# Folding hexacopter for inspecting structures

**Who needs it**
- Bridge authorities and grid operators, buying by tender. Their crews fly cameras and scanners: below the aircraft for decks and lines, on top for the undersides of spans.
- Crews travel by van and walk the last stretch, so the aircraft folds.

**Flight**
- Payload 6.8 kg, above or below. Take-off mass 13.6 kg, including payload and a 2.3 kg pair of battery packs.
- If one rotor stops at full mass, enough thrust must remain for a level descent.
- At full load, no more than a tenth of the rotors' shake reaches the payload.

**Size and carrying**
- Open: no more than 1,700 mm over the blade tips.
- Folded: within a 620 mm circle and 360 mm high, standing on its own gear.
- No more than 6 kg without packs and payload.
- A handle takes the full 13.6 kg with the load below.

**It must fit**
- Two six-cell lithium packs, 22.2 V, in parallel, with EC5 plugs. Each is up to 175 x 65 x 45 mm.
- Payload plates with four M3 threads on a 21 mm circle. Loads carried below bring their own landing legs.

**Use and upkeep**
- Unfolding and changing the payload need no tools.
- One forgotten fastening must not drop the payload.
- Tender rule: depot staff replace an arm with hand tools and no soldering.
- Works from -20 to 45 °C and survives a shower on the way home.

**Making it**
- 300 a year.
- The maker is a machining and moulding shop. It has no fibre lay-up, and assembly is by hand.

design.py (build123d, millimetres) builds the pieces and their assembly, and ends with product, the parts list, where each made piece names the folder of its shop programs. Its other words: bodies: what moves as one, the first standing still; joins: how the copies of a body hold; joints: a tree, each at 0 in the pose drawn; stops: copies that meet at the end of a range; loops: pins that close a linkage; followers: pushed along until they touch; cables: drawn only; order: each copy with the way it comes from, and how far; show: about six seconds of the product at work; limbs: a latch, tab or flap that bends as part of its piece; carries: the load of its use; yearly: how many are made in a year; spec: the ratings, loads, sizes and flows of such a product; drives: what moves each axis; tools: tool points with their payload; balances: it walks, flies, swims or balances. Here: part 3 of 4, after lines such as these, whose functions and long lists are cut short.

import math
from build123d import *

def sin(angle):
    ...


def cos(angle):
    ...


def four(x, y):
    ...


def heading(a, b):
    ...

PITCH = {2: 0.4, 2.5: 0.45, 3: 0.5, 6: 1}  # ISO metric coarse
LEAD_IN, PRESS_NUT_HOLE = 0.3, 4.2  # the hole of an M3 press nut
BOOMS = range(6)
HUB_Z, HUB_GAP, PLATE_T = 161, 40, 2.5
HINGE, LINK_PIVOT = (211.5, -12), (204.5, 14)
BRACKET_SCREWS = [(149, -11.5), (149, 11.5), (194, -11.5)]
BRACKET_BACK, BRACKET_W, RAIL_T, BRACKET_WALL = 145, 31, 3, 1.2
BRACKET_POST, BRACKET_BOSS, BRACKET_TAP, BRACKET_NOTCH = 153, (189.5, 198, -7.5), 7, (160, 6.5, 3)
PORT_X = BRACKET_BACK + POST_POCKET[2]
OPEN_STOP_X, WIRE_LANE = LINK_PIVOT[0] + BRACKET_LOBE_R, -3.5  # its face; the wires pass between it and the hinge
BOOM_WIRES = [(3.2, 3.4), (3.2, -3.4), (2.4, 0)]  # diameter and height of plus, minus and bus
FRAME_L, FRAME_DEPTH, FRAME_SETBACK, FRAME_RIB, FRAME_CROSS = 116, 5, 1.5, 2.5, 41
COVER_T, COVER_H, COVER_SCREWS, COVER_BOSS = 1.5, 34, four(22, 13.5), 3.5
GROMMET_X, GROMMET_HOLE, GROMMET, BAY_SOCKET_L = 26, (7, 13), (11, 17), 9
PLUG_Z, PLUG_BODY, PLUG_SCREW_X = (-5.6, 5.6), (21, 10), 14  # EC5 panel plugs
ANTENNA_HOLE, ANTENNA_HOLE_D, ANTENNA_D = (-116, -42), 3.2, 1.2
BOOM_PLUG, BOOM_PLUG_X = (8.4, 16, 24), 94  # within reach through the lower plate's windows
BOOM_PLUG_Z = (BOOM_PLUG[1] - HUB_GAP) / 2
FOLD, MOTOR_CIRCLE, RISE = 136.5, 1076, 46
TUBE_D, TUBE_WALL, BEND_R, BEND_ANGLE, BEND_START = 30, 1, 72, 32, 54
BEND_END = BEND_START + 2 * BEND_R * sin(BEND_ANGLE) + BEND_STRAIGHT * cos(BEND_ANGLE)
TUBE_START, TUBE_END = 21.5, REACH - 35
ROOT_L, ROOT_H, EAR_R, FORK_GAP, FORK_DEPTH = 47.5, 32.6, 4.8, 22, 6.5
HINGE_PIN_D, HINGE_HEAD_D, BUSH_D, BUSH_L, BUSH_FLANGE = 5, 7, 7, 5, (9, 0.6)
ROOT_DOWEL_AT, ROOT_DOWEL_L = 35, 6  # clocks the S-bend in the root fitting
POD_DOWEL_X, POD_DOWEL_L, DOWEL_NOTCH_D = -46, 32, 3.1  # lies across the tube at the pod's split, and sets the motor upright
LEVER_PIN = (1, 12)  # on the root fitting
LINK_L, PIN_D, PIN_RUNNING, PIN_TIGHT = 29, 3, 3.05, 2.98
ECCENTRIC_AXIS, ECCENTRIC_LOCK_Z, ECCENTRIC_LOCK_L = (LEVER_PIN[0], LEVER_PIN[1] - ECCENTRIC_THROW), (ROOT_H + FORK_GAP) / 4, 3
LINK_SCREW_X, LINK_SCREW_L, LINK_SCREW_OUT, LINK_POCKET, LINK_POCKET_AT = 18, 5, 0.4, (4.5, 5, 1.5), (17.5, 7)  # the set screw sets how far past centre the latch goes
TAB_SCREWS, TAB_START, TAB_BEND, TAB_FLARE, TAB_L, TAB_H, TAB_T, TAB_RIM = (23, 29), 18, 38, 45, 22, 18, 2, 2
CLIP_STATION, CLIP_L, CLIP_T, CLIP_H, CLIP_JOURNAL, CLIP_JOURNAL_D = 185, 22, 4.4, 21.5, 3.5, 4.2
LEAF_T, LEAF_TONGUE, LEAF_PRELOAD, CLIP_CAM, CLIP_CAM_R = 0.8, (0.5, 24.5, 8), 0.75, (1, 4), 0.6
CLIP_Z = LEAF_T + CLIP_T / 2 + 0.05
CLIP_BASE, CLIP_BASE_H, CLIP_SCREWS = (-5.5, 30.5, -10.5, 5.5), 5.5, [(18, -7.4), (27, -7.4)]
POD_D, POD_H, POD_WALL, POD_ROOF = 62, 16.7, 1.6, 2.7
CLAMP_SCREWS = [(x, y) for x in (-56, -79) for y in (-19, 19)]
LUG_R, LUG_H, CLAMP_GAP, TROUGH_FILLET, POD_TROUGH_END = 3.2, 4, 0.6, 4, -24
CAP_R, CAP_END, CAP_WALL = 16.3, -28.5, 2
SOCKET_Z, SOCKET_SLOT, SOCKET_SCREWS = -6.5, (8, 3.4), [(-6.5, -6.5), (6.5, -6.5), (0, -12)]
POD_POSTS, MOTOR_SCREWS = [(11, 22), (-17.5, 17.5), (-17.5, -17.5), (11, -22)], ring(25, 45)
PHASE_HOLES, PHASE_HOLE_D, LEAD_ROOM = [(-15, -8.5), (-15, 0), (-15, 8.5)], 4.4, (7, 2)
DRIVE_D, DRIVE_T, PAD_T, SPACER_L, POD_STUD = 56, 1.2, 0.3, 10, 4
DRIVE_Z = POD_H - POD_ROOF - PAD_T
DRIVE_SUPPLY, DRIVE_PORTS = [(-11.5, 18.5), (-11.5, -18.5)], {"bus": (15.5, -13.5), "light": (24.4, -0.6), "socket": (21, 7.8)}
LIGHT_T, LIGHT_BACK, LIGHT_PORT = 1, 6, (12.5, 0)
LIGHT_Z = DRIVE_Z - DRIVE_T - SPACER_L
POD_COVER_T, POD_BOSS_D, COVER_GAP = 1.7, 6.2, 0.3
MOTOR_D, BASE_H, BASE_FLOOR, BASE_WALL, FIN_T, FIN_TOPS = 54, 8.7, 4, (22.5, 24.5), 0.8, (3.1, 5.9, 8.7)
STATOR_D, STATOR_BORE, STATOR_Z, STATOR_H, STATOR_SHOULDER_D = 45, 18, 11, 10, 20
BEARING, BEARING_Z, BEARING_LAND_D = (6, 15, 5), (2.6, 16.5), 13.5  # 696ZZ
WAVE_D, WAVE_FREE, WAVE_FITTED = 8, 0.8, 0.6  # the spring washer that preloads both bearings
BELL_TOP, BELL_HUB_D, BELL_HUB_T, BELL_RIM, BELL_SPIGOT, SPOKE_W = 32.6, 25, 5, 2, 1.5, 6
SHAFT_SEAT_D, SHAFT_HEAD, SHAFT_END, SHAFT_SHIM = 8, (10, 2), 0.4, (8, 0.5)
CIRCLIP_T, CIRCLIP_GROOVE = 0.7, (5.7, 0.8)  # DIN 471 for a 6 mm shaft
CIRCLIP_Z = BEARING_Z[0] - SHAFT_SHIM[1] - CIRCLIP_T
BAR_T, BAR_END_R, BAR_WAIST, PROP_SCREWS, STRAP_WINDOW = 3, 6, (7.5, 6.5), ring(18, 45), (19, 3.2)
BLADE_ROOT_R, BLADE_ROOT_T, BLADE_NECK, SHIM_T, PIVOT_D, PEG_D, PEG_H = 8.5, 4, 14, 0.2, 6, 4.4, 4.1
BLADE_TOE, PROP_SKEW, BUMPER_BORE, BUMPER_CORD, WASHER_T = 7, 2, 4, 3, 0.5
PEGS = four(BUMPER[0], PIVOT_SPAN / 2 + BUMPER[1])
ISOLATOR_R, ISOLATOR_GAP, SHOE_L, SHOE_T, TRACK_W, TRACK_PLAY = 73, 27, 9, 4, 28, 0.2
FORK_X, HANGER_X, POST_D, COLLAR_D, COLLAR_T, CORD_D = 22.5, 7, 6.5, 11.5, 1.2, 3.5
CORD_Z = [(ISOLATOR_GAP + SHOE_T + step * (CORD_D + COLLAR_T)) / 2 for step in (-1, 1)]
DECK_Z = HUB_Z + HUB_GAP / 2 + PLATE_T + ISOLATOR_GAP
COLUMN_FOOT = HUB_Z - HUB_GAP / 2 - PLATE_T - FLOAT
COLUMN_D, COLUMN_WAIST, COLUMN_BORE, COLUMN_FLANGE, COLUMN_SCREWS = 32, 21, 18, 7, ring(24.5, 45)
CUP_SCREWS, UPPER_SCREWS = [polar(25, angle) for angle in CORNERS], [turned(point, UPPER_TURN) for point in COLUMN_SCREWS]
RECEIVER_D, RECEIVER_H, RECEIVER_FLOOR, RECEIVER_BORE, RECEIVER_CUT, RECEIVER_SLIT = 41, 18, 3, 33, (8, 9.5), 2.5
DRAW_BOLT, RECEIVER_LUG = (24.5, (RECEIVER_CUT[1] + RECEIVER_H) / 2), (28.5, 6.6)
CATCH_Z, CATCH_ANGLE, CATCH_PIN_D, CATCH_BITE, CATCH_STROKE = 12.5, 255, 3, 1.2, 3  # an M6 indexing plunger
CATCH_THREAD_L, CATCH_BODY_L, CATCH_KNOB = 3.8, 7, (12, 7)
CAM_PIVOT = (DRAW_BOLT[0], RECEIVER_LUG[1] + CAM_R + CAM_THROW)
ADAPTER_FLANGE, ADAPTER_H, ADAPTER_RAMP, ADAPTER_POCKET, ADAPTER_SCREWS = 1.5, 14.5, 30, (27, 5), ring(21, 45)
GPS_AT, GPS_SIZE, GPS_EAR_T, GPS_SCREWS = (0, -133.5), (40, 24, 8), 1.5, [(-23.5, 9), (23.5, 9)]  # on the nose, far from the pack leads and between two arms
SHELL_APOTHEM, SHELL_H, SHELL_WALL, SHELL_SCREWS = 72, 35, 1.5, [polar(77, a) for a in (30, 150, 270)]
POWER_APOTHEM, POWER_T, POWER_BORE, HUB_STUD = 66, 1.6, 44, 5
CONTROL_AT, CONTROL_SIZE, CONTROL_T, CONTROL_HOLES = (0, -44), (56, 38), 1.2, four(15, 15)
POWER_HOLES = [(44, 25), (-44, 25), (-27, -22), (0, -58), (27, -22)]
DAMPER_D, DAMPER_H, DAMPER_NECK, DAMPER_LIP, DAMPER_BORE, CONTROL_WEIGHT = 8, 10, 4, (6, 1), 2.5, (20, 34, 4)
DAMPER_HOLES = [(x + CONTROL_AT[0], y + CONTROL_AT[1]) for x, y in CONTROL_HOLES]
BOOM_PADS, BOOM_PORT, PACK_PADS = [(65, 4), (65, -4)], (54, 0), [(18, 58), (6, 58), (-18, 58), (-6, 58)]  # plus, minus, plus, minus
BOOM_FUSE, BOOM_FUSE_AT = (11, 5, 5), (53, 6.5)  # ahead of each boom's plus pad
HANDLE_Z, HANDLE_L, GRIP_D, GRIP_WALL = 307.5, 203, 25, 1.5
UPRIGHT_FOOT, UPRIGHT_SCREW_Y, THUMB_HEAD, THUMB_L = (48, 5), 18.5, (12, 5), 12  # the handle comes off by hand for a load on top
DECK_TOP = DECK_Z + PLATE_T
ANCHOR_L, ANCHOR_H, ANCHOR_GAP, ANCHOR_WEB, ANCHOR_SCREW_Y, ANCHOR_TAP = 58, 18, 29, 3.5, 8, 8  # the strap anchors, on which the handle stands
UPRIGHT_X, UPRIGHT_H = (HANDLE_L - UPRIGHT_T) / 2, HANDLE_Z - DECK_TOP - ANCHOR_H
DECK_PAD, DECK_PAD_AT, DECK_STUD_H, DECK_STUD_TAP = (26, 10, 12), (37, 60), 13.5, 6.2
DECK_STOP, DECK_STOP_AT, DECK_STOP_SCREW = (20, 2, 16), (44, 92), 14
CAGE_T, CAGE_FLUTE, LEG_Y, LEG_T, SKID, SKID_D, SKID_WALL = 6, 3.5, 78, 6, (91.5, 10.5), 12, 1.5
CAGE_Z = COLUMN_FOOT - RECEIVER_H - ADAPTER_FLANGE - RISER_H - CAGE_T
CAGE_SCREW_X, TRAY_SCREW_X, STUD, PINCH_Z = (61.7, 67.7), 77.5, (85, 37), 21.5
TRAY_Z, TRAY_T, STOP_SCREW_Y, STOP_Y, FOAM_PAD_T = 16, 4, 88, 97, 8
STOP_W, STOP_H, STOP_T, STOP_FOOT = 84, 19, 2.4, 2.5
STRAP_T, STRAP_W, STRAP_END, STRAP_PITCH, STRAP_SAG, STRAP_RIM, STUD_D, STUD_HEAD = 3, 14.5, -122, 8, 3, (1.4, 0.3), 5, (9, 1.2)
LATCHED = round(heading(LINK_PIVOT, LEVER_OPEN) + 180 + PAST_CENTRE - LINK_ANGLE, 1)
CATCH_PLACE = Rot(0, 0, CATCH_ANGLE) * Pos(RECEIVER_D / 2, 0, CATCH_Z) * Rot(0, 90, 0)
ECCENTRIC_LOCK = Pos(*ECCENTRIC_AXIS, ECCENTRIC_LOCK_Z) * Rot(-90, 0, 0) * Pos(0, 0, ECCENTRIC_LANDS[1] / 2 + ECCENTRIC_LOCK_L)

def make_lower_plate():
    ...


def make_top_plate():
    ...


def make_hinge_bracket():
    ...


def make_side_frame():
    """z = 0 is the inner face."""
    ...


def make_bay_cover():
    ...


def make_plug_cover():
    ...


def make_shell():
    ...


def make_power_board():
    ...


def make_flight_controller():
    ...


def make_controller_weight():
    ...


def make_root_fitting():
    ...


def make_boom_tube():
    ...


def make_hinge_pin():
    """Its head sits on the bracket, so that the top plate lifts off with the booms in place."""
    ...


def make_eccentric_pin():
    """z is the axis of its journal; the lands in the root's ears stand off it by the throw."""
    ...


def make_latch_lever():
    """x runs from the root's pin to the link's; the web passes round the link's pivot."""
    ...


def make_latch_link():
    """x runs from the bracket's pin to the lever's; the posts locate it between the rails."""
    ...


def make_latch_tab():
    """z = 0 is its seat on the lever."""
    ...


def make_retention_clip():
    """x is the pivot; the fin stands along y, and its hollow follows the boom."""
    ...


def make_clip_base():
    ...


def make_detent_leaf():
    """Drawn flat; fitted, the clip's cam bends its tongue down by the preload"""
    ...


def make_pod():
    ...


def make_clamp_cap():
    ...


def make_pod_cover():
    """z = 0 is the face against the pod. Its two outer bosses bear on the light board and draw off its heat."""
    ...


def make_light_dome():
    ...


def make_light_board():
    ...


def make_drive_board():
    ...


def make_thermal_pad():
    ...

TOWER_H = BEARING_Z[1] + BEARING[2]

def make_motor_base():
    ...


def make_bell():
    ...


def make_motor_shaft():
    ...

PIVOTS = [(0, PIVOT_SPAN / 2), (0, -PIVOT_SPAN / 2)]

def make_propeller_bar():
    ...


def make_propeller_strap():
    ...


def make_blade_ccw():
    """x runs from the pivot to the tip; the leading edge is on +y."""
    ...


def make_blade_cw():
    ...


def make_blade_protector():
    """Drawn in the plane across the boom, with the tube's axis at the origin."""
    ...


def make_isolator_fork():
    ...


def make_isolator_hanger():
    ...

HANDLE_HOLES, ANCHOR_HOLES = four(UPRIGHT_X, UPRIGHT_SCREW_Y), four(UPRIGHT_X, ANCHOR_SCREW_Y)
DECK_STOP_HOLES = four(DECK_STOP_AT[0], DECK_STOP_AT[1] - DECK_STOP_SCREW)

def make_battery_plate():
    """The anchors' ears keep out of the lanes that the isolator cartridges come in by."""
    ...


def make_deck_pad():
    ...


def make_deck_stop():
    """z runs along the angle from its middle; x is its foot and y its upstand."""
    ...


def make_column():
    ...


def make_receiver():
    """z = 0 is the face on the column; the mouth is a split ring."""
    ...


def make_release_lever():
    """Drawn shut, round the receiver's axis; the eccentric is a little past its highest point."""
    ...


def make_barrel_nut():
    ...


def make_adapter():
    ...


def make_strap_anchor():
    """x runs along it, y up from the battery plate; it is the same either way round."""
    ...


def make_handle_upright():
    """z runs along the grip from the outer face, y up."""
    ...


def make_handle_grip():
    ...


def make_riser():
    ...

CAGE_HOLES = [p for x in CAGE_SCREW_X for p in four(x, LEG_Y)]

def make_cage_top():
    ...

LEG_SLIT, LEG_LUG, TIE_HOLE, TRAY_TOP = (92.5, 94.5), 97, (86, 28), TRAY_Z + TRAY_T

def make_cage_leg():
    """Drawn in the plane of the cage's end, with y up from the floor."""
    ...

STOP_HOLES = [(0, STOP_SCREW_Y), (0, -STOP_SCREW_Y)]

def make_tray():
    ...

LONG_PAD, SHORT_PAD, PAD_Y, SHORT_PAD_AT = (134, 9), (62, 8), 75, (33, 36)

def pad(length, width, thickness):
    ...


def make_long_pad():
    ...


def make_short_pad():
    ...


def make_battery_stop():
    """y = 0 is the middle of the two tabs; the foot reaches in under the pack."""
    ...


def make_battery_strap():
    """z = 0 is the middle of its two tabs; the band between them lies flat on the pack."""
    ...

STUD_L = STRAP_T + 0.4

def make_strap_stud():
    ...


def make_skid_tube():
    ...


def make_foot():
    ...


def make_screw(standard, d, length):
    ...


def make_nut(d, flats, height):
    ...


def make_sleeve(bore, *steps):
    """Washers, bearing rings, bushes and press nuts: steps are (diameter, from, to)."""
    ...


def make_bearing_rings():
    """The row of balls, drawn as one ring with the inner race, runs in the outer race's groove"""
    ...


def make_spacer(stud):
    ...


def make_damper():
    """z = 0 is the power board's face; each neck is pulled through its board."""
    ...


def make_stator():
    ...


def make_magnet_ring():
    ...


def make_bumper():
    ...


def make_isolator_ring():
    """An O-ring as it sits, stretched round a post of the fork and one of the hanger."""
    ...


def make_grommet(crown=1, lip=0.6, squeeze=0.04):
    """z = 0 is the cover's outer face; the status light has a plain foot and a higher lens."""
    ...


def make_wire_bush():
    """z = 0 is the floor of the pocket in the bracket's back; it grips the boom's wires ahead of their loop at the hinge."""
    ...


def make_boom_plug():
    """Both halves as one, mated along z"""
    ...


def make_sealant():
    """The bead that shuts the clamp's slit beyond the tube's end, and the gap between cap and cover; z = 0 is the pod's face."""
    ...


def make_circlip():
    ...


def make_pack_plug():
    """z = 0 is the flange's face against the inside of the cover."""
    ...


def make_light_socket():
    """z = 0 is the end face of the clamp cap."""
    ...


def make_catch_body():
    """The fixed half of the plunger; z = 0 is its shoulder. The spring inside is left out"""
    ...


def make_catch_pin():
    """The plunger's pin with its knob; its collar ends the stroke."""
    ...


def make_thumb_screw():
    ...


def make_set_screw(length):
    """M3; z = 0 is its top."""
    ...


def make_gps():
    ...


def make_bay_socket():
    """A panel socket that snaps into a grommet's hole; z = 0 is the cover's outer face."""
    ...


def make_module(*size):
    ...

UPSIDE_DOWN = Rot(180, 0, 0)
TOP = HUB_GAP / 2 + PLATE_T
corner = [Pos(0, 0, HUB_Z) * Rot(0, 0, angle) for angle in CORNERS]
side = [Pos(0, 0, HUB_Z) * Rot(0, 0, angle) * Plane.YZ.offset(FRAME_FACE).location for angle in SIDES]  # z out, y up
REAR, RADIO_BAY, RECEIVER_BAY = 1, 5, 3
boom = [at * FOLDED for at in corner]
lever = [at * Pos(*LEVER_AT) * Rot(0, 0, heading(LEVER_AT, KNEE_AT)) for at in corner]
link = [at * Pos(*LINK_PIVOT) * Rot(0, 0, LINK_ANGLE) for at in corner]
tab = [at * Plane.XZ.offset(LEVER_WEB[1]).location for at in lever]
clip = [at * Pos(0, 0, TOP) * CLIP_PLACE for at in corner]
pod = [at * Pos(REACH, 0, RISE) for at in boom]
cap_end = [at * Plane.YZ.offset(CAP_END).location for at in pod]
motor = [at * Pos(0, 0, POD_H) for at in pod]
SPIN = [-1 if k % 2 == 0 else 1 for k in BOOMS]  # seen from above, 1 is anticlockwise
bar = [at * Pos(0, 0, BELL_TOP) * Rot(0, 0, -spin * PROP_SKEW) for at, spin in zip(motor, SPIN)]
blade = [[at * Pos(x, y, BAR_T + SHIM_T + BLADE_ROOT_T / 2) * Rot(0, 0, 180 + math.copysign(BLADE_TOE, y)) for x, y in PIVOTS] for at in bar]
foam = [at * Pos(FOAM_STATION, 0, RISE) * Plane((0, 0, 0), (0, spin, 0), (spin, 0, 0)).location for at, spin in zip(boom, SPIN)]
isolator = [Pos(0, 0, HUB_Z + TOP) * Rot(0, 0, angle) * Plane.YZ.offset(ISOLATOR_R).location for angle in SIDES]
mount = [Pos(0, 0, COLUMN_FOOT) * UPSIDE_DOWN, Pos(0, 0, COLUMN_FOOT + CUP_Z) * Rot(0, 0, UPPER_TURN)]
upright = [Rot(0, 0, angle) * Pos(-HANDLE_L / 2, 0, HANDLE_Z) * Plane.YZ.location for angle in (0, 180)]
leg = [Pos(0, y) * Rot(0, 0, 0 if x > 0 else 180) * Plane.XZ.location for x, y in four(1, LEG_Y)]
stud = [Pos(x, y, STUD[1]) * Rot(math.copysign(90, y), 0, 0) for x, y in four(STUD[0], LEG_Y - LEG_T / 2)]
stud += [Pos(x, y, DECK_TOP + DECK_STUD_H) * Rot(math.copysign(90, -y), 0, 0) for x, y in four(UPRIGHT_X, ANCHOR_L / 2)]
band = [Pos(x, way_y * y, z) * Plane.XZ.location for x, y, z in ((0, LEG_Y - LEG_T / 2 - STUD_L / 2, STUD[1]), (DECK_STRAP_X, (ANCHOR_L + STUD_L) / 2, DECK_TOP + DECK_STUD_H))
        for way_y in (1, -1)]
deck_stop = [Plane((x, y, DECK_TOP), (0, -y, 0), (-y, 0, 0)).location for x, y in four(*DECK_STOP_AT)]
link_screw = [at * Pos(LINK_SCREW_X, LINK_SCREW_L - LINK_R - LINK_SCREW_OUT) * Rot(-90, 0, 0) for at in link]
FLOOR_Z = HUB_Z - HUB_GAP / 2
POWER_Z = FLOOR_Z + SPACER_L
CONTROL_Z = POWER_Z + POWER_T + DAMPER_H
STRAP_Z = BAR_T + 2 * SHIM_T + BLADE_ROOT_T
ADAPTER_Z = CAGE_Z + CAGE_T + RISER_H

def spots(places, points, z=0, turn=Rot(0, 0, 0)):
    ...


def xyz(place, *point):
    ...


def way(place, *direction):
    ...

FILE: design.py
def named(piece, k, each=1):
    """The copies of a piece that belong to the k-th boom, side or end."""
    return [f"{piece}-{k * each + i + 1}" for i in range(each)]


def one(piece, k=0):
    return named(piece, k)[0]


def blades(k):
    return named("Propeller blade CCW" if SPIN[k] > 0 else "Propeller blade CW", k // 2, 2)


def cover(k):
    return "Plug cover-1" if k == REAR else one("Bay cover", k - (k > REAR))


ACCESSORY_BAYS, SERVICE_AT = (0, 2), (REAR, -GROMMET_X)
OUTLETS = [(k, x) for k in ACCESSORY_BAYS for x in (-GROMMET_X, GROMMET_X)]
GROMMETS = [(k, x) for k in BOOMS for x in (GROMMET_X, -GROMMET_X) if k not in (REAR, *ACCESSORY_BAYS)]
UP, DOWN, ORIGIN = [0, 0, 1], [0, 0, -1], [Pos()]
RINGS = [(way_x * (FORK_X + HANGER_X) / 2, y) for y in CORD_Z for way_x in (1, -1)]

if __name__ == "__main__":
    button_3x8, button_3x6, button_25x6, button_25x10 = (make_screw("ISO7380", *size) for size in ((3, 8), (3, 6), (2.5, 6), (2.5, 10)))
    cap_25x10, cap_3x16, cap_3x30 = (make_screw("ISO4762", *size) for size in ((2.5, 10), (3, 16), (3, 30)))
    button_25x8, button_25x12, button_3x10 = (make_screw("ISO7380", *size) for size in ((2.5, 8), (2.5, 12), (3, 10)))
    sunk_3x8, sunk_25x10, cap_3x20 = make_screw("ISO10642", 3, 8), make_screw("ISO10642", 2.5, 10), make_screw("ISO4762", 3, 20)
    sunk_3x10, button_25x4, thumb_screw = make_screw("ISO10642", 3, 10), make_screw("ISO7380", 2.5, 4), make_thumb_screw()
    lock_screw, stop_screw, wave_washer = make_set_screw(ECCENTRIC_LOCK_L), make_set_screw(LINK_SCREW_L), make_sleeve(BEARING[0] + 0.1, (WAVE_D, 0, WAVE_FREE))
    sunk_3x6, sunk_2x4, pan_2x3, tapping = make_screw("ISO10642", 3, 6), make_screw("ISO10642", 2, 4), make_screw("ISO7045", 2, 3), make_screw("TAPPING", 2.2, 8)
    lock_nut, thin_nut, board_nut = make_nut(3, 5.5, 4), make_nut(3, 5.5, 1.5), make_nut(2.5, 5, 2)
    hub_spacer, pod_spacer, boom_fuse = make_spacer(HUB_STUD), make_spacer(POD_STUD), pad(*BOOM_FUSE)
    press_nut, washer, shim = make_sleeve(3, (6.3, 0, 1.5), (PRESS_NUT_HOLE, -0.9, 0)), make_sleeve(3.2, (7, 0, WASHER_T)), make_sleeve(PIVOT_D + 0.2, (12, 0, SHIM_T))
    shaft_shim, circlip, boom_plug = make_sleeve(BEARING[0] + 0.1, (SHAFT_SHIM[0], 0, SHAFT_SHIM[1])), make_circlip(), make_boom_plug()
    lead_bush = make_sleeve(3.1, (PHASE_HOLE_D - 0.1, -BASE_FLOOR - POD_ROOF, 0), (6, 0, 0.8))
    antenna_grommet = make_sleeve(ANTENNA_D, (ANTENNA_HOLE_D + 0.04, 0, PLATE_T), (ANTENNA_HOLE_D + 1.4, -1, 0), (ANTENNA_HOLE_D + 1.4, PLATE_T, PLATE_T + 1))
    inner_ring, outer_ring = make_bearing_rings()
    bush = make_sleeve(HINGE_PIN_D, (BUSH_D + 0.03, -BUSH_L, 0), (BUSH_FLANGE[0], 0, BUSH_FLANGE[1]))
    dowel = {length: make_sleeve(0, (PIN_D, 0, length)) for length in (ROOT_DOWEL_L, 26, POD_DOWEL_L, 40)}
    stator, magnet_ring, bumper, cord, grommet = make_stator(), make_magnet_ring(), make_bumper(), make_isolator_ring(), make_grommet()
    pack_plug, light_socket, bay_socket, wire_bush = make_pack_plug(), make_light_socket(), make_bay_socket(), make_wire_bush()
    catch_body, catch_pin, deck_pad, angle_stop = make_catch_body(), make_catch_pin(), make_deck_pad(), make_deck_stop()
    bracket, side_frame, bay_cover, root, tube, hinge_pin = make_hinge_bracket(), make_side_frame(), make_bay_cover(), make_root_fitting(), make_boom_tube(), make_hinge_pin()
    latch_lever, latch_link, latch_tab, eccentric = make_latch_lever(), make_latch_link(), make_latch_tab(), make_eccentric_pin()
    retention_clip, clip_base, leaf = make_retention_clip(), make_clip_base(), make_detent_leaf()
    pod_body, clamp_cap, pod_cover, dome = make_pod(), make_clamp_cap(), make_pod_cover(), make_light_dome()
    light_board, drive_board, thermal_pad, sealant = make_light_board(), make_drive_board(), make_thermal_pad(), make_sealant()
    motor_base, bell, shaft, prop_bar, prop_strap = make_motor_base(), make_bell(), make_motor_shaft(), make_propeller_bar(), make_propeller_strap()
    blade_ccw, blade_cw, protector, fork, hanger = make_blade_ccw(), make_blade_cw(), make_blade_protector(), make_isolator_fork(), make_isolator_hanger()
    receiver, release_lever, barrel, handle_upright = make_receiver(), make_release_lever(), make_barrel_nut(), make_handle_upright()
    cage_leg, long_pad, short_pad, stop, strap = make_cage_leg(), make_long_pad(), make_short_pad(), make_battery_stop(), make_battery_strap()
    strap_stud, strap_anchor, skid, foot, damper = make_strap_stud(), make_strap_anchor(), make_skid_tube(), make_foot(), make_damper()
    assembly = Compound(children=[
        Pos(0, 0, HUB_Z - TOP) * make_lower_plate(),  # Lower plate-1
        Pos(0, 0, HUB_Z + HUB_GAP / 2) * make_top_plate(),  # Top plate-1
        *[at * bracket for at in corner],  # Hinge bracket
        *[at * Plane.YZ.offset(PORT_X).location * wire_bush for at in corner],  # Wire bush
        *[at * Pos(0, 0, BOOM_PLUG_Z) * Plane.YZ.offset(BOOM_PLUG_X).location * boom_plug for at in corner],  # Boom plug
        Pos(*ANTENNA_HOLE, HUB_Z - TOP) * antenna_grommet,  # Antenna grommet-1
        *[at * sunk_3x8 for at in spots(corner, [*BRACKET_SCREWS, HINGE], -TOP, UPSIDE_DOWN)],  # Lower plate screw
        *[at * sunk_3x8 for at in spots(corner, BRACKET_SCREWS, TOP)],  # Top plate screw
        *[at * Pos(0, 0, -FRAME_DEPTH) * side_frame for at in side],  # Side frame
        *[side[k] * Pos(0, 0, -COVER_T) * bay_cover for k in BOOMS if k != REAR],  # Bay cover
        side[REAR] * Pos(0, 0, -COVER_T) * make_plug_cover(),  # Plug cover-1
        *[at * tapping for at in spots(side, COVER_SCREWS)],  # Bay screw
        *[side[k] * Pos(x, 0) * grommet for k, x in GROMMETS],  # Grommet
        side[REAR] * Pos(GROMMET_X, 0) * make_grommet(3, 0, -0.2),  # Status light-1
        *[side[k] * Pos(x, 0) * bay_socket for k, x in OUTLETS],  # Accessory socket
        side[REAR] * Pos(SERVICE_AT[1], 0) * bay_socket,  # Service socket-1
        *[side[REAR] * Pos(0, y, -COVER_T) * Rot(0, 0, turn) * pack_plug for y, turn in zip(PLUG_Z, (0, 180))],  # Pack plug

        *[at * button_25x6 for at in spots([side[REAR]], four(PLUG_SCREW_X, PLUG_Z[1]))],  # Plug screw
        side[RADIO_BAY] * Pos(0, 0, -COVER_T) * make_module(36, 22, 9),  # Telemetry radio-1
        side[RECEIVER_BAY] * Pos(0, 0, -COVER_T) * make_module(30, 18, 7),  # Control receiver-1
        Pos(*GPS_AT, HUB_Z + TOP) * make_gps(),  # GPS module-1
        *[at * button_25x4 for at in spots([Pos(*GPS_AT)], GPS_SCREWS, HUB_Z + TOP + GPS_EAR_T)],  # GPS screw
        *[at * hub_spacer for at in spots(ORIGIN, POWER_HOLES, FLOOR_Z)],  # Hub spacer
        *[at * button_25x6 for at in spots(ORIGIN, POWER_HOLES, HUB_Z - TOP, UPSIDE_DOWN)],  # Spacer screw
        Pos(0, 0, POWER_Z) * make_power_board(),  # Power board-1
        *[at * boom_fuse for at in spots(corner, [BOOM_FUSE_AT], POWER_Z + POWER_T - HUB_Z)],  # Boom fuse
        Pos(*CONTROL_AT, CONTROL_Z) * make_flight_controller(),  # Flight controller-1
        *[at * board_nut for at in spots(ORIGIN, POWER_HOLES, POWER_Z + POWER_T)],  # Board nut
        *[at * damper for at in spots(ORIGIN, DAMPER_HOLES, POWER_Z + POWER_T)],  # Damping ball
        Pos(*CONTROL_AT, CONTROL_Z - CONTROL_WEIGHT[2] / 2) * make_controller_weight(),  # Controller weight-1
        Pos(0, 0, FLOOR_Z) * make_shell(),  # Electronics shell-1
        *[at * press_nut for at in spots(ORIGIN, SHELL_SCREWS, HUB_Z - TOP, UPSIDE_DOWN)],  # Press nut
        *[at * button_3x6 for at in spots(ORIGIN, SHELL_SCREWS, FLOOR_Z + 2)],  # Shell screw
        *[at * Pos(*HINGE, -HUB_GAP / 2) * hinge_pin for at in corner],  # Hinge pin
        *[at * root for at in boom],  # Root fitting
        *[at * Pos(0, HINGE[1]) * turn * Pos(0, 0, ROOT_H / 2) * bush for at in boom for turn in (Rot(0, 0, 0), UPSIDE_DOWN)],  # Hinge bush
        *[at * tube for at in boom],  # Boom tube
        *[at * Pos(ROOT_DOWEL_AT, 0, -ROOT_H / 2) * dowel[ROOT_DOWEL_L] for at in boom],  # Root dowel
        *[at * Pos(POD_DOWEL_X, POD_DOWEL_L / 2) * Rot(90, 0, 0) * dowel[POD_DOWEL_L] for at in pod],  # Pod dowel
        *[at * latch_lever for at in lever],  # Latch lever
        *[at * latch_tab for at in tab],  # Latch tab
        *[at * sunk_2x4 for at in spots(tab, [(x, 0) for x in TAB_SCREWS], TAB_T)],  # Tab screw
        *[at * latch_link for at in link],  # Latch link
        *[at * stop_screw for at in link_screw],  # Link stop screw
        *[at * Pos(*LEVER_PIN) * eccentric for at in boom],  # Lever pin
        *[at * ECCENTRIC_LOCK * lock_screw for at in boom],  # Lever pin screw
        *[at * Pos(LINK_L, 0, -13) * dowel[26] for at in link],  # Knee pin
        *[at * Pos(0, 0, -20) * dowel[40] for at in link],  # Link pin
        *[at * leaf for at in clip],  # Detent leaf
        *[at * Pos(0, 0, CLIP_Z) * Plane.XZ.location * retention_clip for at in clip],  # Retention clip
        *[at * Pos(0, 0, LEAF_T) * clip_base for at in clip],  # Clip base
        *[at * button_25x12 for at in spots(clip, CLIP_SCREWS, LEAF_T + CLIP_BASE_H)],  # Clip screw
        *[at * pod_body for at in pod],  # Motor pod
        *[at * clamp_cap for at in pod],  # Clamp cap
        *[at * sealant for at in pod],  # Pod sealant
        *[at * cap_25x10 for at in spots(pod, CLAMP_SCREWS, LUG_H)],  # Clamp screw
        *[at * Pos(0, SOCKET_Z) * light_socket for at in cap_end],  # Lighting socket
        *[at * Pos(x, y, 0.8 if x else 0) * pan_2x3 for at in cap_end for x, y in SOCKET_SCREWS],  # Socket screw
        *[at * Pos(0, 0, DRIVE_Z) * thermal_pad for at in pod],  # Thermal pad
        *[at * Pos(0, 0, DRIVE_Z) * UPSIDE_DOWN * drive_board for at in pod],  # Drive board
        *[at * pod_spacer for at in spots(pod, POD_POSTS, LIGHT_Z)],  # Pod spacer
        *[at * Pos(0, 0, LIGHT_Z) * UPSIDE_DOWN * light_board for at in pod],  # Light board
        *[at * dome for at in pod],  # Light dome
        *[at * pod_cover for at in pod],  # Pod cover
        *[at * button_25x8 for at in spots(pod, POD_POSTS, -POD_COVER_T, UPSIDE_DOWN)],  # Pod cover screw
        *[at * sunk_3x6 for at in spots(motor, MOTOR_SCREWS, -POD_ROOF, UPSIDE_DOWN)],  # Motor screw
        *[at * motor_base for at in motor],  # Motor base
        *[at * lead_bush for at in spots(motor, PHASE_HOLES, BASE_FLOOR)],  # Lead bush
        *[at * stator for at in motor],  # Stator
        *[at * Pos(0, 0, z) * outer_ring for at in motor for z in BEARING_Z],  # Bearing outer ring
        *[at * Pos(0, 0, z) * inner_ring for at in motor for z in BEARING_Z],  # Bearing inner ring
        *[at * shaft for at in motor],  # Motor shaft
        *[at * Pos(0, 0, TOWER_H) * wave_washer for at in motor],  # Wave washer
        *[at * Pos(0, 0, CIRCLIP_Z + CIRCLIP_T) * shaft_shim for at in motor],  # Shaft shim
        *[at * Pos(0, 0, CIRCLIP_Z) * circlip for at in motor],  # Shaft circlip
        *[at * magnet_ring for at in motor],  # Magnet ring
        *[at * Pos(0, 0, -BELL_TOP) * bell for at in bar],  # Rotor bell
        *[at * prop_bar for at in bar],  # Propeller bar
        *[at * button_3x8 for at in spots(bar, PROP_SCREWS, BAR_T)],  # Propeller screw
        *[at * bumper for at in spots(bar, PEGS, BAR_T + BUMPER_CORD / 2 + 0.7)],  # Blade bumper
        *[at * Pos(x, y, z) * shim for at in bar for z in (BAR_T, STRAP_Z - SHIM_T) for x, y in PIVOTS],  # Friction washer
        *[at * blade_cw for k in BOOMS if SPIN[k] < 0 for at in blade[k]],  # Propeller blade CW
        *[at * blade_ccw for k in BOOMS if SPIN[k] > 0 for at in blade[k]],  # Propeller blade CCW
        *[at * Pos(0, 0, STRAP_Z) * prop_strap for at in bar],  # Propeller strap
        *[at * washer for at in spots(bar, PIVOTS, STRAP_Z + BAR_T)],  # Blade washer
        *[at * cap_3x16 for at in spots(bar, PIVOTS, STRAP_Z + BAR_T + WASHER_T)],  # Blade bolt
        *[at * lock_nut for at in spots(bar, PIVOTS, 0, UPSIDE_DOWN)],  # Blade nut
        *[at * protector for at in foam],  # Blade protector
        *[at * fork for at in isolator],  # Isolator fork
        *[at * Pos(0, ISOLATOR_GAP) * Rot(0, 0, 180) * hanger for at in isolator],  # Isolator hanger
        *[at * cord for at in spots(isolator, RINGS, 0, Rot(90, 0, 0))],  # Isolator ring
        Pos(0, 0, DECK_Z) * make_battery_plate(),  # Battery plate-1
        Pos(0, 0, COLUMN_FOOT) * make_column(),  # Payload column-1
        *[at * sunk_3x8 for at in spots(ORIGIN, CUP_SCREWS, DECK_TOP)],  # Deck screw
        *[at * press_nut for at in spots(ORIGIN, ANCHOR_HOLES + DECK_STOP_HOLES, DECK_Z, UPSIDE_DOWN)],  # Deck nut
        *[at * deck_pad for at in spots(ORIGIN, four(*DECK_PAD_AT), DECK_TOP)],  # Deck pad
        *[at * angle_stop for at in deck_stop],  # Deck stop
        *[at * button_3x6 for at in spots(ORIGIN, DECK_STOP_HOLES, DECK_TOP + DECK_STOP[1])],  # Deck stop screw
        *[at * receiver for at in mount],  # Quick-release receiver
        *[at * sunk_3x10 for at in spots(mount, COLUMN_SCREWS, RECEIVER_FLOOR)],  # Receiver screw
        *[at * Pos(0, 0, DRAW_BOLT[1]) * release_lever for at in mount],  # Release lever
        *[at * Pos(*CAM_PIVOT, DRAW_BOLT[1]) * barrel for at in mount],  # Barrel nut
        *[at * Pos(DRAW_BOLT[0], -RECEIVER_LUG[1], DRAW_BOLT[1]) * Rot(90, 0, 0) * cap_3x20 for at in mount],  # Draw bolt
        *[at * Pos(DRAW_BOLT[0], -RECEIVER_SLIT / 2, DRAW_BOLT[1]) * Rot(-90, 0, 0) * thin_nut for at in mount],  # Draw bolt nut
        *[at * CATCH_PLACE * catch_body for at in mount],  # Safety catch
        *[at * CATCH_PLACE * catch_pin for at in mount],  # Safety catch pin
        *[Pos(x, 0, DECK_TOP) * Plane.YZ.location * strap_anchor for x in (UPRIGHT_X, -UPRIGHT_X)],  # Strap anchor
        *[at * button_3x8 for at in spots(ORIGIN, ANCHOR_HOLES, DECK_TOP + ANCHOR_WEB)],  # Anchor screw
        *[at * handle_upright for at in upright],  # Handle upright
        Pos(0, 0, HANDLE_Z) * Rot(0, 90, 0) * make_handle_grip(),  # Handle grip-1
        *[at * thumb_screw for at in spots(ORIGIN, HANDLE_HOLES, DECK_TOP + ANCHOR_H + UPRIGHT_FOOT[1])],  # Handle screw
        Pos(0, 0, ADAPTER_Z) * make_adapter(),  # Quick-release adapter-1
        Pos(0, 0, CAGE_Z + CAGE_T) * make_riser(),  # Cage riser-1
        *[at * cap_3x30 for at in spots(ORIGIN, ADAPTER_SCREWS, ADAPTER_Z + ADAPTER_POCKET[1])],  # Adapter screw
        Pos(0, 0, CAGE_Z) * make_cage_top(),  # Cage top-1
        *[at * cage_leg for at in leg],  # Cage leg
        *[at * sunk_25x10 for at in spots(ORIGIN, CAGE_HOLES, CAGE_Z + CAGE_T)],  # Leg screw
        Pos(0, 0, TRAY_Z) * make_tray(),  # Battery tray-1
        *[at * button_25x10 for at in spots(ORIGIN, four(TRAY_SCREW_X, LEG_Y), TRAY_Z, UPSIDE_DOWN)],  # Tray screw
        *[Pos(0, y, TRAY_TOP) * long_pad for y in (PAD_Y, -PAD_Y)],  # Long pad
        *[Pos(x, y, TRAY_TOP) * Rot(0, 0, heading((0, 0), (x, y))) * short_pad for x, y in four(*SHORT_PAD_AT)],  # Short pad
        *[Rot(0, 0, angle) * Pos(0, STOP_Y, TRAY_TOP) * stop for angle in (0, 180)],  # Battery stop
        *[at * button_3x6 for at in spots(ORIGIN, STOP_HOLES, TRAY_TOP + STOP_FOOT)],  # Stop screw
        *[at * strap_stud for at in stud],  # Strap stud
        *[at * Pos(0, 0, STUD_L + STUD_HEAD[1]) * button_3x10 for at in stud],  # Stud screw
        *[at * strap for at in band],  # Battery strap
        *[Pos(x, 0, SKID[1]) * Rot(90, 0, 0) * skid for x in (SKID[0], -SKID[0])],  # Skid tube
        *[at * Pos(LEG_LUG, PINCH_Z) * Rot(0, 90, 0) * button_25x10 for at in leg],  # Pinch screw
        *[Pos(x, y, SKID[1]) * Rot(math.copysign(90, -y), 0, 0) * foot for x, y in four(SKID[0], LEG_Y + LEG_T / 2)],  # Foot
    ])


AL, STRONG_AL, LAMINATE, NYLON, PPS = "aluminium 6061-T6", "aluminium 7075-T6", "phenolic laminate", "PA6-GF30", "PPS-GF40"
ANODISED, CARBON, MOULDED, RUBBER = "#17171a anodised aluminium", "#242427 plastic", "#1c1c1e plastic", "black rubber"
MADE = {  # name: folder, material, finish
    "Lower plate": ("lower_plate", LAMINATE, CARBON), "Top plate": ("top_plate", AL, ANODISED), "Battery plate": ("battery_plate", STRONG_AL, ANODISED),
    "Bay cover": ("bay_cover", LAMINATE, CARBON), "Plug cover": ("plug_cover", AL, ANODISED), "Handle grip": ("handle_grip", LAMINATE, CARBON),
    "Skid tube": ("skid_tube", LAMINATE, CARBON), "Boom tube": ("boom_tube", AL, "#2e2e32 paint"),
    "Hinge bracket": ("hinge_bracket", AL, ANODISED), "Root fitting": ("root_fitting", STRONG_AL, ANODISED), "Latch lever": ("latch_lever", STRONG_AL, ANODISED),
    "Latch link": ("latch_link", STRONG_AL, ANODISED), "Clip base": ("clip_base", AL, ANODISED), "Motor pod": ("pod", AL, ANODISED),
    "Clamp cap": ("clamp_cap", AL, ANODISED), "Motor base": ("motor_base", AL, ANODISED), "Rotor bell": ("bell", AL, ANODISED),
    "Propeller bar": ("propeller_bar", STRONG_AL, ANODISED), "Propeller strap": ("propeller_strap", AL, ANODISED), "Payload column": ("column", AL, ANODISED),
    "Quick-release receiver": ("receiver", AL, ANODISED), "Release lever": ("release_lever", AL, ANODISED), "Quick-release adapter": ("adapter", AL, ANODISED),
    "Handle upright": ("handle_upright", AL, ANODISED), "Cage riser": ("riser", AL, ANODISED), "Cage top": ("cage_top", AL, ANODISED),
    "Cage leg": ("cage_leg", AL, ANODISED), "Battery tray": ("tray", AL, ANODISED), "Strap stud": ("strap_stud", AL, ANODISED),
    "Hinge pin": ("hinge_pin", "stainless steel 420", "stainless steel"), "Motor shaft": ("motor_shaft", "stainless steel 420", "stainless steel"),
    "Barrel nut": ("barrel_nut", "stainless steel 303", "stainless steel"), "Detent leaf": ("detent_leaf", "stainless spring steel 301", "stainless steel"),
    "Side frame": ("side_frame", NYLON, MOULDED), "Latch tab": ("latch_tab", NYLON, MOULDED), "Retention clip": ("retention_clip", NYLON, MOULDED),
    "Pod cover": ("pod_cover", AL, ANODISED), "Battery stop": ("battery_stop", NYLON, MOULDED), "Electronics shell": ("shell", "PC-ABS V0", MOULDED),
    "Isolator fork": ("isolator_fork", NYLON, MOULDED), "Isolator hanger": ("isolator_hanger", NYLON, MOULDED), "Light dome": ("light_dome", "PC", "white plastic"),
    "Propeller blade CW": ("blade_cw", PPS, CARBON), "Propeller blade CCW": ("blade_ccw", PPS, CARBON),
    "Blade protector": ("blade_protector", "foam", "#2b2a2c foam"), "Long pad": ("long_pad", "foam", "#18181a foam"), "Short pad": ("short_pad", "foam", "#18181a foam"),
    "Thermal pad": ("thermal_pad", "silicone", "grey rubber"), "Battery strap": ("battery_strap", "silicone", RUBBER), "Foot": ("foot", "rubber EPDM", RUBBER),
    "Power board": ("power_board", "FR4", "black"), "Flight controller": ("flight_controller", "FR4", "black"),
    "Drive board": ("drive_board", "FR4", "green"), "Light board": ("light_board", "FR4", "white"),
    "Lever pin": ("lever_pin", "stainless steel 420", "stainless steel"), "Deck stop": ("deck_stop", AL, ANODISED), "Deck pad": ("deck_pad", "rubber EPDM", RUBBER),
    "Strap anchor": ("strap_anchor", AL, ANODISED), "Controller weight": ("controller_weight", "stainless steel 304", "stainless steel")}
# Screws that enter metal are set with low-strength thread lock. The handle's, and the shell and pod cover screws, which lie next to
# polycarbonate, have a nylon patch instead. The lower plate's press nuts are the broaching kind for laminate, and the battery plate's
# the precipitation-hardened kind for sheet to 90 HRB
STANDARD = {
    "ISO10642 M3x8": ["Lower plate screw", "Top plate screw", "Deck screw"], "ISO10642 M2.5x10": ["Leg screw"],
    "ISO10642 M3x10": ["Receiver screw"], "ISO7380 M3x8": ["Propeller screw", "Anchor screw"], "ISO7380 M3x6": ["Shell screw", "Stop screw", "Deck stop screw"],
    "ISO7380 M3x10": ["Stud screw"], "ISO7380 M2.5x4": ["GPS screw"], "ISO7380 M2.5x6": ["Plug screw", "Spacer screw"], "ISO7380 M2.5x8": ["Pod cover screw"],
    "ISO7380 M2.5x10": ["Pinch screw", "Tray screw"], "ISO7380 M2.5x12": ["Clip screw"], "ISO4762 M2.5x10": ["Clamp screw"],
    "ISO4762 M3x16": ["Blade bolt"], "ISO4762 M3x20": ["Draw bolt"], "ISO4762 M3x30": ["Adapter screw"], "ISO10642 M3x6": ["Motor screw"], "ISO10642 M2x4": ["Tab screw"],
    "ISO7045 M2x3": ["Socket screw"], "TAPPING 2.2x8": ["Bay screw"], "ISO10511 M3": ["Blade nut"], "ISO4032 M2.5": ["Board nut"], "ISO4035 M3": ["Draw bolt nut"], "CLINCH M3": ["Press nut", "Deck nut"],
    "ISO7089 M3": ["Blade washer"], "ISO4026 M3x3": ["Lever pin screw"], "ISO4026 M3x5": ["Link stop screw"],
    "ISO2338 3x6": ["Root dowel"], "ISO2338 3x32": ["Pod dowel"], "ISO2338 3x26": ["Knee pin"], "ISO2338 3x40": ["Link pin"],
    "BEARING 696": ["Bearing outer ring", "Bearing inner ring"], "ORING 4x3": ["Blade bumper"]}
BLACK_SCREWS = ["Lower plate screw", "Top plate screw", "Deck screw", "Leg screw", "Tray screw", "Clip screw", "Blade bolt", "Tab screw", "Bay screw", "Pod cover screw", "Pinch screw",
                "Link stop screw", "Lever pin screw"]


def thread(male, d, start, end):
    return {"male": male, "d": d, "pitch": PITCH[d], "from": start, "to": end}


def spacer_unit(stud):
    return {"bought": f"hexagon spacer M2.5 x {SPACER_L} with a {stud} mm stud", "material": "aluminium", "finish": "aluminium", "grams": 0.3,
            "threads": [thread(False, 2.5, [0, 0, 0], [0, 0, 6]), thread(True, 2.5, [0, 0, SPACER_L], [0, 0, SPACER_L + stud])]}


MOTOR_KIT = "frameless outrunner motor 4510, 24N28P, 384 rpm/V, 22.2 V 350 W, 950 W peak, sensorless"
PLUNGER = "mini indexing plunger M6, pin 3, stroke 3, sprung 4 to 8 N"
UNITS = {
    "Stator": {"bought": MOTOR_KIT, "material": "copper", "finish": "copper", "grams": 78},
    "Magnet ring": {"bought": MOTOR_KIT, "material": "steel", "finish": "#17171a paint", "grams": 56},
    "Hub spacer": spacer_unit(HUB_STUD), "Pod spacer": spacer_unit(POD_STUD),
    "Shaft circlip": {"bought": "circlip DIN 471 6 x 0.7", "material": "spring steel", "finish": "blackened steel", "grams": 0.1, "flexible": True},
    "Shaft shim": {"bought": "shim washer 6 x 8 x 0.5", "material": "steel", "finish": "stainless steel", "grams": 0.1},  # 0.3 to 0.6, picked to set the wave washer's height
    "Wave washer": {"bought": "wave spring washer 6 x 8 for bearings, 0.8 free, 15 N at 0.6", "material": "spring steel", "finish": "blackened steel", "grams": 0.1, "flexible": True},
    "Lead bush": {"bought": "flanged nylon insulating bush 3 x 4.3 x 6.7", "material": "PA6", "finish": MOULDED, "grams": 0.1},
    "Pod sealant": {"bought": "neutral-cure silicone sealant", "material": "silicone", "finish": RUBBER, "grams": 0.1},
    "Antenna grommet": {"bought": "cable grommet 1.2 for a 3.2 hole", "material": "rubber", "finish": RUBBER, "grams": 0.1},
    "Boom plug": {"bought": "XT60 in-line plug pair with four signal pins, 30 A, 60 A peak", "material": "PA6", "finish": MOULDED, "grams": 8},
    "Boom fuse": {"bought": "surface-mount fuse 11 x 5 x 5, 60 A, for at least 32 V DC", "material": "FR4", "finish": "white plastic", "grams": 0.8},
    "Hinge bush": {"bought": "flanged plain bush 5 x 7 x 5", "material": "sintered bronze", "finish": "bronze", "grams": 0.8},
    "Friction washer": {"bought": "nylon shim washer 6 x 12 x 0.2", "material": "PA6", "finish": MOULDED, "grams": 0.05},
    "Isolator ring": {"bought": "silicone O-ring 10 x 3.5, 70 Shore A", "material": "silicone", "finish": RUBBER, "grams": 0.5},
    "Damping ball": {"bought": "hollow silicone damping ball 8 x 10 for 4 mm holes, 30 Shore A, 0.2 N/mm", "material": "silicone", "finish": "grey rubber", "grams": 0.3},
    "Grommet": {"bought": "oval blind grommet 7 x 13", "material": "rubber", "finish": RUBBER, "grams": 0.4},
    "Wire bush": {"bought": "split three-way cable grommet 13 x 17", "material": "rubber", "finish": RUBBER, "grams": 1.1},
    "Status light": {"bought": "panel LED lamp 5 V, 1 W red and 1 W white, with driver", "material": "PC", "finish": "white plastic", "grams": 2},
    "Pack plug": {"bought": "EC5 plug in a panel flange, 120 A, 150 A peak", "material": "PA6", "finish": "#1c4fb4 plastic", "grams": 9,
                  "threads": [thread(False, 2.5, [x, 0, 0], [x, 0, -4]) for x in (PLUG_SCREW_X, -PLUG_SCREW_X)]},
    "Lighting socket": {"bought": "two-pole panel socket 12 V 1 A", "material": "brass", "finish": "brass", "grams": 0.8},
    "Accessory socket": {"bought": "two-pole snap-in panel socket 7 x 13, 12 V 1 A", "material": "PA6", "finish": MOULDED, "grams": 1.2},
    "Service socket": {"bought": "USB-C snap-in panel socket 7 x 13", "material": "PA6", "finish": MOULDED, "grams": 1.5},
    "Safety catch": {"bought": PLUNGER, "material": "steel", "finish": "blackened steel", "grams": 2.5, "threads": [thread(True, 6, [0, 0, 0], [0, 0, -CATCH_THREAD_L])]},
    "Safety catch pin": {"bought": PLUNGER, "material": "steel", "finish": MOULDED, "grams": 1.5},
    "Handle screw": {"bought": f"knurled thumb screw DIN 464 M3 x {THUMB_L} with a nylon locking patch", "material": "steel", "finish": "blackened steel", "grams": 3.8,
                     "threads": [thread(True, 3, [0, 0, 0], [0, 0, -THUMB_L])]},
    "GPS module": {"bought": "GNSS receiver with compass and log card, 5 V 0.3 W", "material": "ABS", "finish": MOULDED, "grams": 24},
    "Telemetry radio": {"bought": "900 MHz telemetry radio, 5 V 1 W", "material": "ABS", "finish": MOULDED, "grams": 14},
    "Control receiver": {"bought": "2.4 GHz control receiver, 5 V 0.2 W", "material": "ABS", "finish": MOULDED, "grams": 6}}
pieces = {name: {"folder": folder, "material": material, "finish": finish} for name, (folder, material, finish) in MADE.items()}
pieces |= {name: {"bought": size} | ({"finish": "blackened steel"} if name in BLACK_SCREWS else {}) for size, names in STANDARD.items() for name in names} | UNITS
pieces["Detent leaf"]["flexible"] = True

bodies = {"frame": ["Lower plate-1"]}  # with the battery plate and all it carries, which float 6 mm down and 4 up on the isolator rings
joins, joints, stops, loops, limbs, followers, drives, cables = [], [], [], [], [], [], [], []
CLIP_DOWN, TONGUE_DOWN, BLADE_OPEN, RELEASED, FOAM_OFF = 95, 5.5, 90 + BLADE_TOE, 90, 100


def hinge(name, on, moves, place, axis=UP, **more):
    joints.append({"name": name, "type": "hinge", "on": on, "moves": moves, "at": xyz(place), "axis": way(place, *axis), **more})


def stop_at(joint, angle, *between):
    stops.append({"joint": joint, "at": angle, "between": list(between)})


def join(kind, host, copies):
    joins.extend([copy, host, kind] for copy in copies)


def of_boom(k, **counts):
    return [copy for piece, each in counts.items() for copy in named(piece.replace("_", " "), k, each)]


for k in BOOMS:
    n = k + 1
    bodies[f"boom {n}"] = of_boom(k, Root_fitting=1, Hinge_bush=2, Lever_pin=1, Lever_pin_screw=1, Boom_tube=1, Root_dowel=1, Pod_dowel=1,
                                  Motor_pod=1, Clamp_cap=1, Clamp_screw=4, Pod_sealant=1, Lighting_socket=1, Socket_screw=3,
                                  Thermal_pad=1, Drive_board=1, Pod_spacer=4, Light_board=1, Light_dome=1, Pod_cover=1, Pod_cover_screw=4, Motor_screw=4,
                                  Motor_base=1, Lead_bush=3, Stator=1, Bearing_outer_ring=2)
    bodies[f"lever {n}"] = of_boom(k, Latch_lever=1, Latch_tab=1, Tab_screw=2)
    bodies[f"link {n}"] = of_boom(k, Latch_link=1, Knee_pin=1, Link_stop_screw=1)
    bodies[f"clip {n}"] = of_boom(k, Retention_clip=1)
    bodies[f"rotor {n}"] = of_boom(k, Rotor_bell=1, Magnet_ring=1, Motor_shaft=1, Bearing_inner_ring=2, Wave_washer=1, Shaft_shim=1, Shaft_circlip=1, Propeller_bar=1, Propeller_screw=4,
                                   Blade_bumper=4, Friction_washer=4, Propeller_strap=1, Blade_washer=2, Blade_bolt=2, Blade_nut=2)
    bodies[f"protector {n}"] = of_boom(k, Blade_protector=1)

    join("press", one("Hinge bracket", k), named("Link pin", k))
    join("snap", one("Hinge bracket", k), named("Wire bush", k))
    join("glue", "Lower plate-1", named("Boom plug", k))  # by the half on the hub's side
    join("press", one("Root fitting", k), of_boom(k, Hinge_bush=2, Root_dowel=1))
    join("press", one("Boom tube", k), named("Pod dowel", k))
    join("press", one("Latch link", k), named("Knee pin", k))
    join("glue", one("Root fitting", k), named("Boom tube", k))
    join("clamp", one("Boom tube", k), of_boom(k, Motor_pod=1, Clamp_cap=1))
    join("glue", one("Motor pod", k), named("Pod sealant", k))  # the rims of cover and dome are bedded in it too; the pod breathes through the boom
    join("press", one("Motor base", k), named("Bearing outer ring", k, 2))
    join("glue", one("Motor base", k), of_boom(k, Stator=1, Lead_bush=3))  # sealant in the bushes keeps rain out of the pod
    join("glue", one("Motor shaft", k), named("Bearing inner ring", k, 2)[:1])  # removable retaining compound on the lower, which takes the thrust; the upper floats
    join("snap", one("Motor shaft", k), named("Shaft circlip", k))
    join("press", one("Motor shaft", k), named("Rotor bell", k))
    join("glue", one("Rotor bell", k), named("Magnet ring", k))
    join("press", one("Propeller bar", k), named("Blade bumper", k, 4))  # stretched 10% over their pegs, and shut in by the strap
    join("snap", "Top plate-1", named("Isolator fork", k))
    join("snap", "Battery plate-1", named("Isolator hanger", k))
    for shoe in of_boom(k, Isolator_fork=1, Isolator_hanger=1):
        join("snap", shoe, named("Isolator ring", k, 4))  # each ring is stretched over the collars and grips its groove by its own pull

    # Each folded boom lies inside the next one's pod, so the three ahead of it give way first
    free = {f"clip {i + 1}": CLIP_DOWN for i in BOOMS} | {f"fold {(k + i) % 6 + 1}": angle for i, angle in ((3, 9), (2, 28), (1, 75))}
    hinge(f"clip {n}", "frame", f"clip {n}", clip[k] * Pos(CLIP_L / 2, 0, CLIP_Z), (-1, 0, 0), range=[0, CLIP_DOWN], holds_by=[one("Detent leaf", k), one("Retention clip", k)])
    stop_at(f"clip {n}", 0, one("Retention clip", k), one("Clip base", k))
    stop_at(f"clip {n}", CLIP_DOWN, one("Retention clip", k), "Top plate-1")
    tongue_root, tongue_side = LEAF_TONGUE[1] - 0.5, LEAF_TONGUE[2] / 2 + 0.3
    limbs.append({"name": f"tongue {n}", "of": one("Detent leaf", k), "box": [[LEAF_TONGUE[0] - 0.3, -tongue_side, -0.2], [tongue_root, tongue_side, LEAF_T + 0.2]],
                  "at": xyz(clip[k], tongue_root, 0, LEAF_T / 2), "axis": way(clip[k], 0, -1, 0), "range": [0, TONGUE_DOWN]})
    followers.append({"joint": f"tongue {n}", "between": [f"tongue {n}", one("Retention clip", k)], "toward": -1})
    # The clip holds the boom folded and the latch holds it open; between the two it swings freely
    hinge(f"fold {n}", "frame", f"boom {n}", corner[k] * Pos(*HINGE), range=[0, FOLD], after=free)
    stop_at(f"fold {n}", 0, one("Root fitting", k), one("Hinge bracket", k))
    stop_at(f"fold {n}", FOLD, one("Root fitting", k), one("Hinge bracket", k))
    hinge(f"lever {n}", f"boom {n}", f"lever {n}", lever[k])
    hinge(f"latch {n}", "frame", f"link {n}", link[k])
    stop_at(f"latch {n}", LATCHED, one("Latch lever", k), one("Latch link", k))
    loops.append({"between": [f"lever {n}", f"link {n}"], "at": xyz(link[k], LINK_L, 0, 0), "axis": UP})
    unfolded = {f"fold {n}": FOLD}
    joints.append({"name": f"protector {n}", "type": "slide", "on": f"boom {n}", "moves": f"protector {n}", "at": xyz(foam[k]), "axis": way(boom[k], -1, 0, 0),
                   "range": [0, FOAM_OFF], "after": unfolded, "loose": True})
    hinge(f"rotor {n}", f"boom {n}", f"rotor {n}", motor[k], after=unfolded)
    drives.append({"joint": f"rotor {n}", "by": [one("Stator", k), one("Magnet ring", k)], "rated": 0.53, "peak": 1.4, "speed": 6300 * 6})  # 350 and 950 W at top speed
    for i, (letter, turn) in enumerate(zip("ab", (-1, 1))):
        name, pegs = f"blade {n}{letter}", named("Blade bumper", k, 4)
        bodies[name] = [blades(k)[i]]
        hinge(name, f"rotor {n}", name, blade[k][i], range=sorted([0, turn * 2 * BLADE_OPEN]), after=unfolded, holds_by=[named("Friction washer", k, 4)[i], blades(k)[i]])
        stop_at(name, 0, blades(k)[i], pegs[(0, 3)[i]])
        stop_at(name, turn * 2 * BLADE_OPEN, blades(k)[i], pegs[(1, 2)[i]])

for i, name in enumerate(("lower release", "upper release")):
    bodies[name] = named("Release lever", i)
    hinge(name, "frame", name, mount[i] * Pos(*CAM_PIVOT, DRAW_BOLT[1]), DOWN, range=[0, RELEASED], holds_by=[one("Release lever", i), one("Quick-release receiver", i)])
    stop_at(name, 0, one("Release lever", i), one("Quick-release receiver", i))
    stop_at(name, RELEASED, one("Release lever", i), one("Draw bolt", i))
    name, halves = name.replace("release", "catch"), [one("Safety catch", i), one("Safety catch pin", i)]
    bodies[name] = halves[1:]
    joints.append({"name": name, "type": "slide", "on": "frame", "moves": name, "at": xyz(mount[i] * CATCH_PLACE), "axis": way(mount[i] * CATCH_PLACE, *UP),
                   "range": [0, CATCH_STROKE], "holds_by": halves})
    stop_at(name, 0, *halves)
    stop_at(name, CATCH_STROKE, *halves)

join("press", "Lower plate-1", named("Press nut", 0, 3))
for i, (k, _) in enumerate(GROMMETS):
    join("snap", cover(k), named("Grommet", i))

for i, (k, _) in enumerate(OUTLETS):
    join("snap", cover(k), named("Accessory socket", i))
join("snap", cover(REAR), ["Service socket-1"])
join("snap", "Lower plate-1", ["Antenna grommet-1"])
for board in ("Power board-1", "Flight controller-1"):
    join("snap", board, named("Damping ball", 0, 4))
join("glue", "Flight controller-1", ["Controller weight-1"])  # by insulating acrylic tape
join("glue", "Power board-1", named("Boom fuse", 0, 6))  # soldered
join("press", "Battery plate-1", named("Deck nut", 0, 8))
join("glue", "Battery plate-1", named("Deck pad", 0, 4))
join("glue", cover(REAR), ["Status light-1"])
join("glue", cover(RADIO_BAY), ["Telemetry radio-1"])  # both by foam tape
join("glue", cover(RECEIVER_BAY), ["Control receiver-1"])
join("glue", "Handle grip-1", named("Handle upright", 0, 2))
join("clamp", "Quick-release receiver-1", ["Quick-release adapter-1"])  # with the lever open and the catch drawn the cage pulls out
join("glue", "Battery tray-1", named("Long pad", 0, 2) + named("Short pad", 0, 4))
for i, (x, _) in enumerate(four(1, 1)):
    join("clamp", one("Skid tube", x < 0), named("Cage leg", i))
    join("glue", one("Skid tube", x < 0), named("Foot", i))


def wire(d, colour, *points):
    """points: (body, place, point, direction)."""
    cables.append({"d": d, "finish": f"{colour} rubber", "through": [[body, xyz(at, *point), way(at, *direction)] for body, at, point, direction in points]})


def along(body, place, *stations):
    return [(body, place, point, direction) for point, direction in zip(stations[::2], stations[1::2])]


# Rails and what they feed:
#   22.2 V (19.2 to 25.2): two 6S packs in parallel, by two EC5 plugs and 10 AWG leads to the power board; 89 A in hover, 257 A for seconds.
#     From there a 14 AWG pair runs by a boom plug through each hinge and boom to its drive board (16 A lasting, 43 A peak), and three 16 AWG phase leads
#     to the stator (21 A lasting, 56 A peak). The pack leads lie plus, minus, minus, plus, and each boom's pair is twisted, so that their fields
#     cancel at the compass; the twist is left out
#   12 V 1 A, twice on each drive board: one converter for the gate drivers and, by 3.3 V, the controller; one for the 3 W boom light and 0.3 A at the lighting socket.
#   5.4 V 2 A: a converter on the power board, by two pairs of the fourteen-way lead to the flight controller, which feeds GPS and compass, telemetry radio,
#     control receiver and status light with 5 V.
#   12 V 2 A: a second converter on the power board, for the four accessory sockets in the rear side bays.
#   Protection: keyed plugs and a surge diode at the inlet, a 3 A fuse ahead of each converter of the power board, a current-limiting regulator
#     on each 5 V port, a resettable 0.5 A fuse on each accessory and lighting socket, and a fuse ahead of each lamp converter.
#     A 60 A fuse on the power board ahead of each boom's leads, against a short in them; one that blows should stop only its own rotor, which a short on the bench must show.
#     The motor rail has no common fuse, as one that blew would drop the aircraft: each drive limits its current and temperature, and the controller watches the packs' volts.
#     The packs are sold apart.
#   Commands: CAN and one PWM line from the flight controller, through the power board and a four-way lead in each boom; every node has a crystal.
#     The drives have no encoders or brakes.
#   Service: USB from the flight controller to a socket in the rear cover.
#   Stop: the pilot's disarm switch reaches the drives by the control receiver; unplugging the packs cuts all power.
OUT, BACK, HERE = (1, 0, 0), (-1, 0, 0), Pos()
BOARD_TOP, DRIVE_FACE = POWER_Z + POWER_T - HUB_Z, DRIVE_Z - DRIVE_T
for k in BOOMS:
    arm = f"boom {k + 1}"
    for (d, z), start, end in zip(BOOM_WIRES, (*BOOM_PADS, BOOM_PORT), (*DRIVE_SUPPLY[::-1], None)):
        turn = math.copysign(1, end[1]) if end else -1
        port = DRIVE_PORTS["bus"]
        arrival = along(arm, pod[k], (-27, 4 * turn, 4), (1, 0.2 * turn, 0.1), (*end, DRIVE_FACE - d / 2), (0.6, turn, 0.2)) if end else along(
            arm, pod[k], (-27, 0, 4), OUT, (port[0], -port[1], DRIVE_FACE - 4), (0.6, 0, 1))
        wire(d, "black", *along("frame", corner[k], (*start, BOARD_TOP + d / 2), OUT, (BOOM_PLUG_X, 0, BOOM_PLUG_Z + z), OUT))
        wire(d, "black", *along("frame", corner[k], (BOOM_PLUG_X + BOOM_PLUG[2], 0, BOOM_PLUG_Z + z), OUT, (BRACKET_BACK - 2, 0, z), OUT, (BRACKET_POST + 1, 0, z), OUT,
                               (176, 2, z - 3), OUT, (BRACKET_BOSS[1], WIRE_LANE, z), OUT, (OPEN_STOP_X - 1, WIRE_LANE, z), OUT),
             *along(arm, boom[k], (2, WIRE_LANE, z), OUT, (BEND_START, 0, z), OUT, ((BEND_START + BEND_END) / 2, 0, RISE / 2 + z), (cos(BEND_ANGLE), 0, sin(BEND_ANGLE)),
                    (BEND_END, 0, RISE + z), OUT, (TUBE_END - 12, 4 * turn * bool(end), RISE + 4), OUT), *arrival)
    for x, y in PHASE_HOLES:
        wire(3, "black", *along(arm, pod[k], (x, y, DRIVE_FACE), UP, (x, y, POD_H + STATOR_Z - 2.5), UP))
    x, y = DRIVE_PORTS["light"]
    wire(1.2, "white", *along(arm, pod[k], (x - 2, -y, DRIVE_FACE - 2), (-1, 0, -0.3), (*LIGHT_PORT, LIGHT_Z), DOWN))
    x, y = DRIVE_PORTS["socket"]
    wire(1.4, "red", *along(arm, pod[k], (x, -y - 3, DRIVE_FACE - 2), (0, -1, -0.3), (-12, 2, 4), (-1, -0.4, -0.1), (-29, 4, 2.5), (-1, 0.3, -0.1), (-41, 7, -2), DOWN,
                            (CAP_END - CAP_WALL, 0, SOCKET_Z), OUT))
